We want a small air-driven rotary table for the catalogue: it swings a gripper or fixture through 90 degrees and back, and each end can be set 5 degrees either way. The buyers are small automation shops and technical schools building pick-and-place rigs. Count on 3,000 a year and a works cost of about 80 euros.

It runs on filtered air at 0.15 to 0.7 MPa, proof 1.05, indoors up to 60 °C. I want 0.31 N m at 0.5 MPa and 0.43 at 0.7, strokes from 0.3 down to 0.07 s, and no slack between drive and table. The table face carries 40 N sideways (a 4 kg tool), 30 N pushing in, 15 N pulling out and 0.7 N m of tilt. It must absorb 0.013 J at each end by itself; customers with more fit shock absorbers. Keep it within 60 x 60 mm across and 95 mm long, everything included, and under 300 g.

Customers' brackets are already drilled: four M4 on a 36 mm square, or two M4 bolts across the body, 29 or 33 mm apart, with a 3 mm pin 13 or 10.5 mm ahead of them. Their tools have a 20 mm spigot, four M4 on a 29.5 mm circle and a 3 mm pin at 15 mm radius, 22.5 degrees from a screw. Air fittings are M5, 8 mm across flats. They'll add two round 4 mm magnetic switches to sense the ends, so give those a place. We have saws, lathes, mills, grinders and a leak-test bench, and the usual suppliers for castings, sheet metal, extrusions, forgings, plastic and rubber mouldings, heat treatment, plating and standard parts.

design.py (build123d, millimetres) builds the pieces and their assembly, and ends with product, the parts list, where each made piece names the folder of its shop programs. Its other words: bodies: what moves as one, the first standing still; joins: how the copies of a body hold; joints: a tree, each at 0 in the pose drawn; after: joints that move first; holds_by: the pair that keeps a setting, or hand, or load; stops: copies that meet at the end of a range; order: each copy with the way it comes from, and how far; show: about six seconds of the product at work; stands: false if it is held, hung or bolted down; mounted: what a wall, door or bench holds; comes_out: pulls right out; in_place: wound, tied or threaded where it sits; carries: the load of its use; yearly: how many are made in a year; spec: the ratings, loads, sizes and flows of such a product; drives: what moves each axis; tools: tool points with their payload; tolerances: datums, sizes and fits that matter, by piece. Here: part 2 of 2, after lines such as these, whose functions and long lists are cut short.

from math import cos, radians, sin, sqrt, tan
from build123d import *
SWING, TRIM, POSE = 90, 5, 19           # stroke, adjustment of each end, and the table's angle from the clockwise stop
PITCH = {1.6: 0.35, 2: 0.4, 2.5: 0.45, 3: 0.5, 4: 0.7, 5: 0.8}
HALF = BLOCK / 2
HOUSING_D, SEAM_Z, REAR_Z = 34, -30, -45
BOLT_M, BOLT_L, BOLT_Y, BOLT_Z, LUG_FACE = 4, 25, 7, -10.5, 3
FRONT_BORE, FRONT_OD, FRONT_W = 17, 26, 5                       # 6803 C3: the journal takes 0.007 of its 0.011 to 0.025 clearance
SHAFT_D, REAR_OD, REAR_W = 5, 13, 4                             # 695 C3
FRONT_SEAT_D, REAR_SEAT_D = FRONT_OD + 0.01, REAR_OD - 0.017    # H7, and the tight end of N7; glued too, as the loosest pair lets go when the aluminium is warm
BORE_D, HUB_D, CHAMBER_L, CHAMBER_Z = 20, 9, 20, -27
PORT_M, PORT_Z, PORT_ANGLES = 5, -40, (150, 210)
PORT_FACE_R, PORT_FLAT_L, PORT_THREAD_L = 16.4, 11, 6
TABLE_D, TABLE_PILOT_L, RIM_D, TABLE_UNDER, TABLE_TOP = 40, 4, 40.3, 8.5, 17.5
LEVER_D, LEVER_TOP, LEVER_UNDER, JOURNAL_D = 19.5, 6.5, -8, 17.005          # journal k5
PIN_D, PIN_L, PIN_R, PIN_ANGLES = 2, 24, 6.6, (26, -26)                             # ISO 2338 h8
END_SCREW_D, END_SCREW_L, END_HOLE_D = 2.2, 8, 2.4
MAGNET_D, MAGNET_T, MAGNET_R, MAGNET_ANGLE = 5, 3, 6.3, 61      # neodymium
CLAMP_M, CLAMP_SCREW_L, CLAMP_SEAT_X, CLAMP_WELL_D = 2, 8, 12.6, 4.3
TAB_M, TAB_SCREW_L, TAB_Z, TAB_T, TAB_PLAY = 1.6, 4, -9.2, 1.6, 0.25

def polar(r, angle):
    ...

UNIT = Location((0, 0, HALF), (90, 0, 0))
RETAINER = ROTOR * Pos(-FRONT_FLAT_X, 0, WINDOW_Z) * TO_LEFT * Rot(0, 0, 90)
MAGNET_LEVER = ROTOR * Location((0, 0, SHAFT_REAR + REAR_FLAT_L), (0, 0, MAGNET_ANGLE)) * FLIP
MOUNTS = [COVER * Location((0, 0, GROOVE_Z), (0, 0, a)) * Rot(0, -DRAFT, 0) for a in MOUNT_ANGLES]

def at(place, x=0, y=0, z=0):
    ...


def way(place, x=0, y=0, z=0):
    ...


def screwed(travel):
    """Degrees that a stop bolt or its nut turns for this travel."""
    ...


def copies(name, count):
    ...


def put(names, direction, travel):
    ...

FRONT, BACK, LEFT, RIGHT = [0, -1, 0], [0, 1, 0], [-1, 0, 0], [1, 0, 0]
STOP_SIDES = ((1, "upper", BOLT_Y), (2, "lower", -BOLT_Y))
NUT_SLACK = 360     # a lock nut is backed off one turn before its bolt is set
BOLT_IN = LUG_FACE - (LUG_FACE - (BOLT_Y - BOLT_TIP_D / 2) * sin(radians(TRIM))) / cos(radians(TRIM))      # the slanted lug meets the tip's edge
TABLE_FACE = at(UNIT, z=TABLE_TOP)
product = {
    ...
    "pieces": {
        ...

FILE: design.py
        "Clamp screw": {"bought": f"ISO7045 M{CLAMP_M}x{CLAMP_SCREW_L}", "finish": "stainless steel"},
        "Block screw": {"bought": f"ISO7045 M{TAB_M}x{TAB_SCREW_L}", "finish": "stainless steel"},
        "End screw": {"bought": f"TAPPING {END_SCREW_D}x{END_SCREW_L}", "finish": "stainless steel"},
        "Magnet": {"bought": f"MAGNET {MAGNET_D}x{MAGNET_T}"},
    },
    # The two pressed bearing seats: fine-bored in the rear body, ground to k5 on the lever
    "tolerances": {
        "Rear body": {"features": [{"at": [REAR_SEAT_D / 2, 0, REAR_Z + REAR_W / 2], "size": [-0.005, 0.005]}]},
        "Stopper lever": {"features": [{"at": [JOURNAL_D / 2, 0, FRONT_W / 2], "size": "js5"}]},
    },
    "bodies": {
        "frame": ["Front body-1"],
        "table": ["Table-1", "Stopper lever-1", "Lever retainer-1", "Vane shaft-1", "Vane seal-1", "Front bearing inner ring-1",
                  "Rear bearing inner ring-1", "Magnet lever-1", "Magnet-1", "Set screw-1", *copies("Table screw", 4), *copies("Retainer screw", 2)],
        "upper bolt": ["Adjustment bolt-1"],
        "lower bolt": ["Adjustment bolt-2"],
        "upper nut": ["Lock nut-1"],
        "lower nut": ["Lock nut-2"],
    },
    "joins": [
        ["Vane seal-1", "Vane shaft-1", "overmould"],
        *[["Stopper-1", pin, "overmould"] for pin in copies("Stopper pin", 2)],
        ["Front bearing inner ring-1", "Stopper lever-1", "press"],
        ["Rear bearing outer ring-1", "Rear body-1", "press"],      # with retaining compound
        ["Scraper-1", "Ring collar-1", "press"],
        ["Rubber cap-1", "Front body-1", "press"],
        ["Magnet-1", "Magnet lever-1", "glue"],
    ],
    "joints": [
        # The swing is that of the bolts as set; from 0.47 further in to 0.75 further out, they give 80 to 100 degrees
        {"name": "swing", "type": "hinge", "on": "frame", "moves": "table", "at": at(UNIT), "axis": FRONT, "range": [-POSE, SWING - POSE]},
        *[{"name": f"{side} stop", "type": "screw", "on": "frame", "moves": f"{side} bolt", "at": at(UNIT, -HALF, y, BOLT_Z), "axis": RIGHT,
           "pitch": PITCH[BOLT_M], "range": [screwed(-HALF), screwed(BOLT_IN)], "after": {f"{side} lock": -NUT_SLACK},
           "comes_out": True, "holds_by": [f"Lock nut-{n}", "Front body-1"]} for n, side, y in STOP_SIDES],
        *[{"name": f"{side} lock", "type": "screw", "on": f"{side} bolt", "moves": f"{side} nut", "at": at(UNIT, -HALF, y, BOLT_Z), "axis": RIGHT,
           "pitch": PITCH[BOLT_M], "range": [screwed(HALF - LUG_FACE - BOLT_L), 0],
           "comes_out": True, "holds_by": [f"Lock nut-{n}", "Front body-1"]} for n, side, y in STOP_SIDES],
    ],
    "stops": [
        {"joint": "swing", "at": SWING - POSE, "between": ["Stopper lever-1", "Adjustment bolt-1"]},
        {"joint": "swing", "at": -POSE, "between": ["Stopper lever-1", "Adjustment bolt-2"]},
    ],
    # Rated at 0.5 MPa, peak at 0.7 MPa; 90 degrees in 0.07 s
    "drives": [{"joint": "swing", "by": ["Front body-1", "Vane shaft-1"], "rated": 0.31, "peak": 0.43, "speed": 1290}],
    "tools": [{"on": "Table-1", "at": TABLE_FACE, "payload_kg": 4}],
    # Air: 0.15 to 0.7 MPa from the host's filter, regulator and 5/2 valve, with a meter-out speed controller at each port, opened from shut
    # until a stroke takes 0.3 to 0.07 s. Port A (upper) turns the table clockwise, port B back. The host's dump valve is the stop.
    # It has no wiring and no board; the user's switches (24 V DC, 40 mA) bring their own leads.
    "order": [
        {"put": ["Front body-1"]},
        put("Stem O-ring-1", BACK, 20),     # folded, it springs into its groove
        {"group": "vane", "steps": [
            # The vane seal is pressed and cured onto the shaft in its mould
            {"put": ["Vane shaft-1"]}, {"put": ["Vane seal-1"], "in_place": "poured"},
            # The stopper is moulded round its pins, and its seal is stretched over it
            {"group": "stopper", "steps": [{"put": ["Stopper-1"]}, put(copies("Stopper pin", 2), BACK, 25),
                                           {"put": ["Stopper seal-1"], "in_place": "opened"}]},
            put("@stopper", LEFT, 10)]},
        put("@vane", BACK, 45),     # greased, with the stopper held against the hub
        put("Body O-ring-1", BACK, 30),
        {"group": "rear", "steps": [
            # The seat is degreased, and the outer ring pressed in with retaining compound, which cures before the O-ring is fitted
            {"put": ["Rear body-1"]}, put(["Rear bearing inner ring-1", "Rear bearing outer ring-1"], BACK, 10),
            put("Back-up ring-1", FRONT, 15), put("Shaft O-ring-1", FRONT, 15)]},
        put("@rear", BACK, 35),
        put(copies("Body screw", 3), BACK, 25),
        {"group": "lever", "steps": [{"put": ["Stopper lever-1"]}, put("Lever retainer-1", way(RETAINER, z=1), 12),
                                     put(copies("Retainer screw", 2), way(RETAINER, z=1), 16),
                                     put(["Front bearing inner ring-1", "Front bearing outer ring-1"], FRONT, 10)]},
        # It slides in at any angle: the retainer's screws are 1.25 turns slack, and the shaft's cone lifts the retainer
        put("@lever", FRONT, 25),
        {"group": "collar", "steps": [{"put": ["Ring collar-1"]}, put("Scraper-1", FRONT, 6)]},
        put("@collar", FRONT, 10),
        put(copies("Button bolt", 4), FRONT, 12),
        put("Table-1", FRONT, 10),
        *[put(copies("Table screw", 4)[first::2], FRONT, 20) for first in (0, 1)],      # crosswise
        put(copies("Adjustment bolt", 2), LEFT, 25),
        put(copies("Lock nut", 2), LEFT, 10),
        # The retainer's screws are slack until here, and are tightened through the window at the clockwise stop
        put("Rubber cap-1", LEFT, 12),
        {"group": "magnet", "steps": [{"put": ["Magnet lever-1"]}, put("Magnet-1", way(MAGNET_LEVER, x=1), 6)]},
        put("@magnet", BACK, 10),
        put("Set screw-1", way(MAGNET_LEVER, x=-1), 8),
        put("Switch cover-1", BACK, 20),
        put(copies("Cover screw", 3), BACK, 15),
        put(copies("Groove nut", 2), BACK, 10),
        put("End cover-1", BACK, 10),
        put("End screw-1", BACK, 12),
        *[put(name, way(mount, x=1), 15) for n, mount, block in zip((1, 2), MOUNTS, ("Switch block-1", "Left switch block-1"))
          for name in (f"Fixing block-{n}", f"Clamp screw-{n}", block, f"Block screw-{n}")],
    ],
    "show": [{"move": {"swing": end}, "seconds": seconds} for end in (SWING - POSE, -POSE) * 3 for seconds in (0.3, 0.7)],
    "carries": [{"on": ["Table-1"], "newtons": 40}],
    "stands": False,
    "mounted": ["Front body-1"],
    "spec": {
        "grams": 250,
        "mates": [["Rear body-1", "M5"], ["Table-1", "M4"], ["Front body-1", "M4"]],
        "loads": [
            {"on": "Table-1", "newtons": 40, "way": [0, 0, -1], "at": TABLE_FACE},
            {"on": "Table-1", "newtons": 30, "way": BACK, "at": TABLE_FACE},
            {"on": "Table-1", "newtons": 15, "way": FRONT, "at": TABLE_FACE},
            {"on": "Table-1", "newtons": 35, "way": BACK, "at": at(UNIT, y=TABLE_D / 2, z=TABLE_TOP)},      # the rated 0.7 N m of tilt
            {"joint": "swing", "newton_metres": 0.43},
            {"in": "Front body-1", "bar": 10.5},
            {"in": "Rear body-1", "bar": 10.5},
        ],
        # Each port feeds its own side of the vane
        "flows": [{"of": "air", "bar": 7, "in": at(UNIT, *polar(PORT_FACE_R - 3, port), PORT_Z), "out": at(UNIT, *polar(PIN_R, room), CHAMBER_Z)}
                  for port, room in zip(PORT_ANGLES, (125, 270))],
    },
}
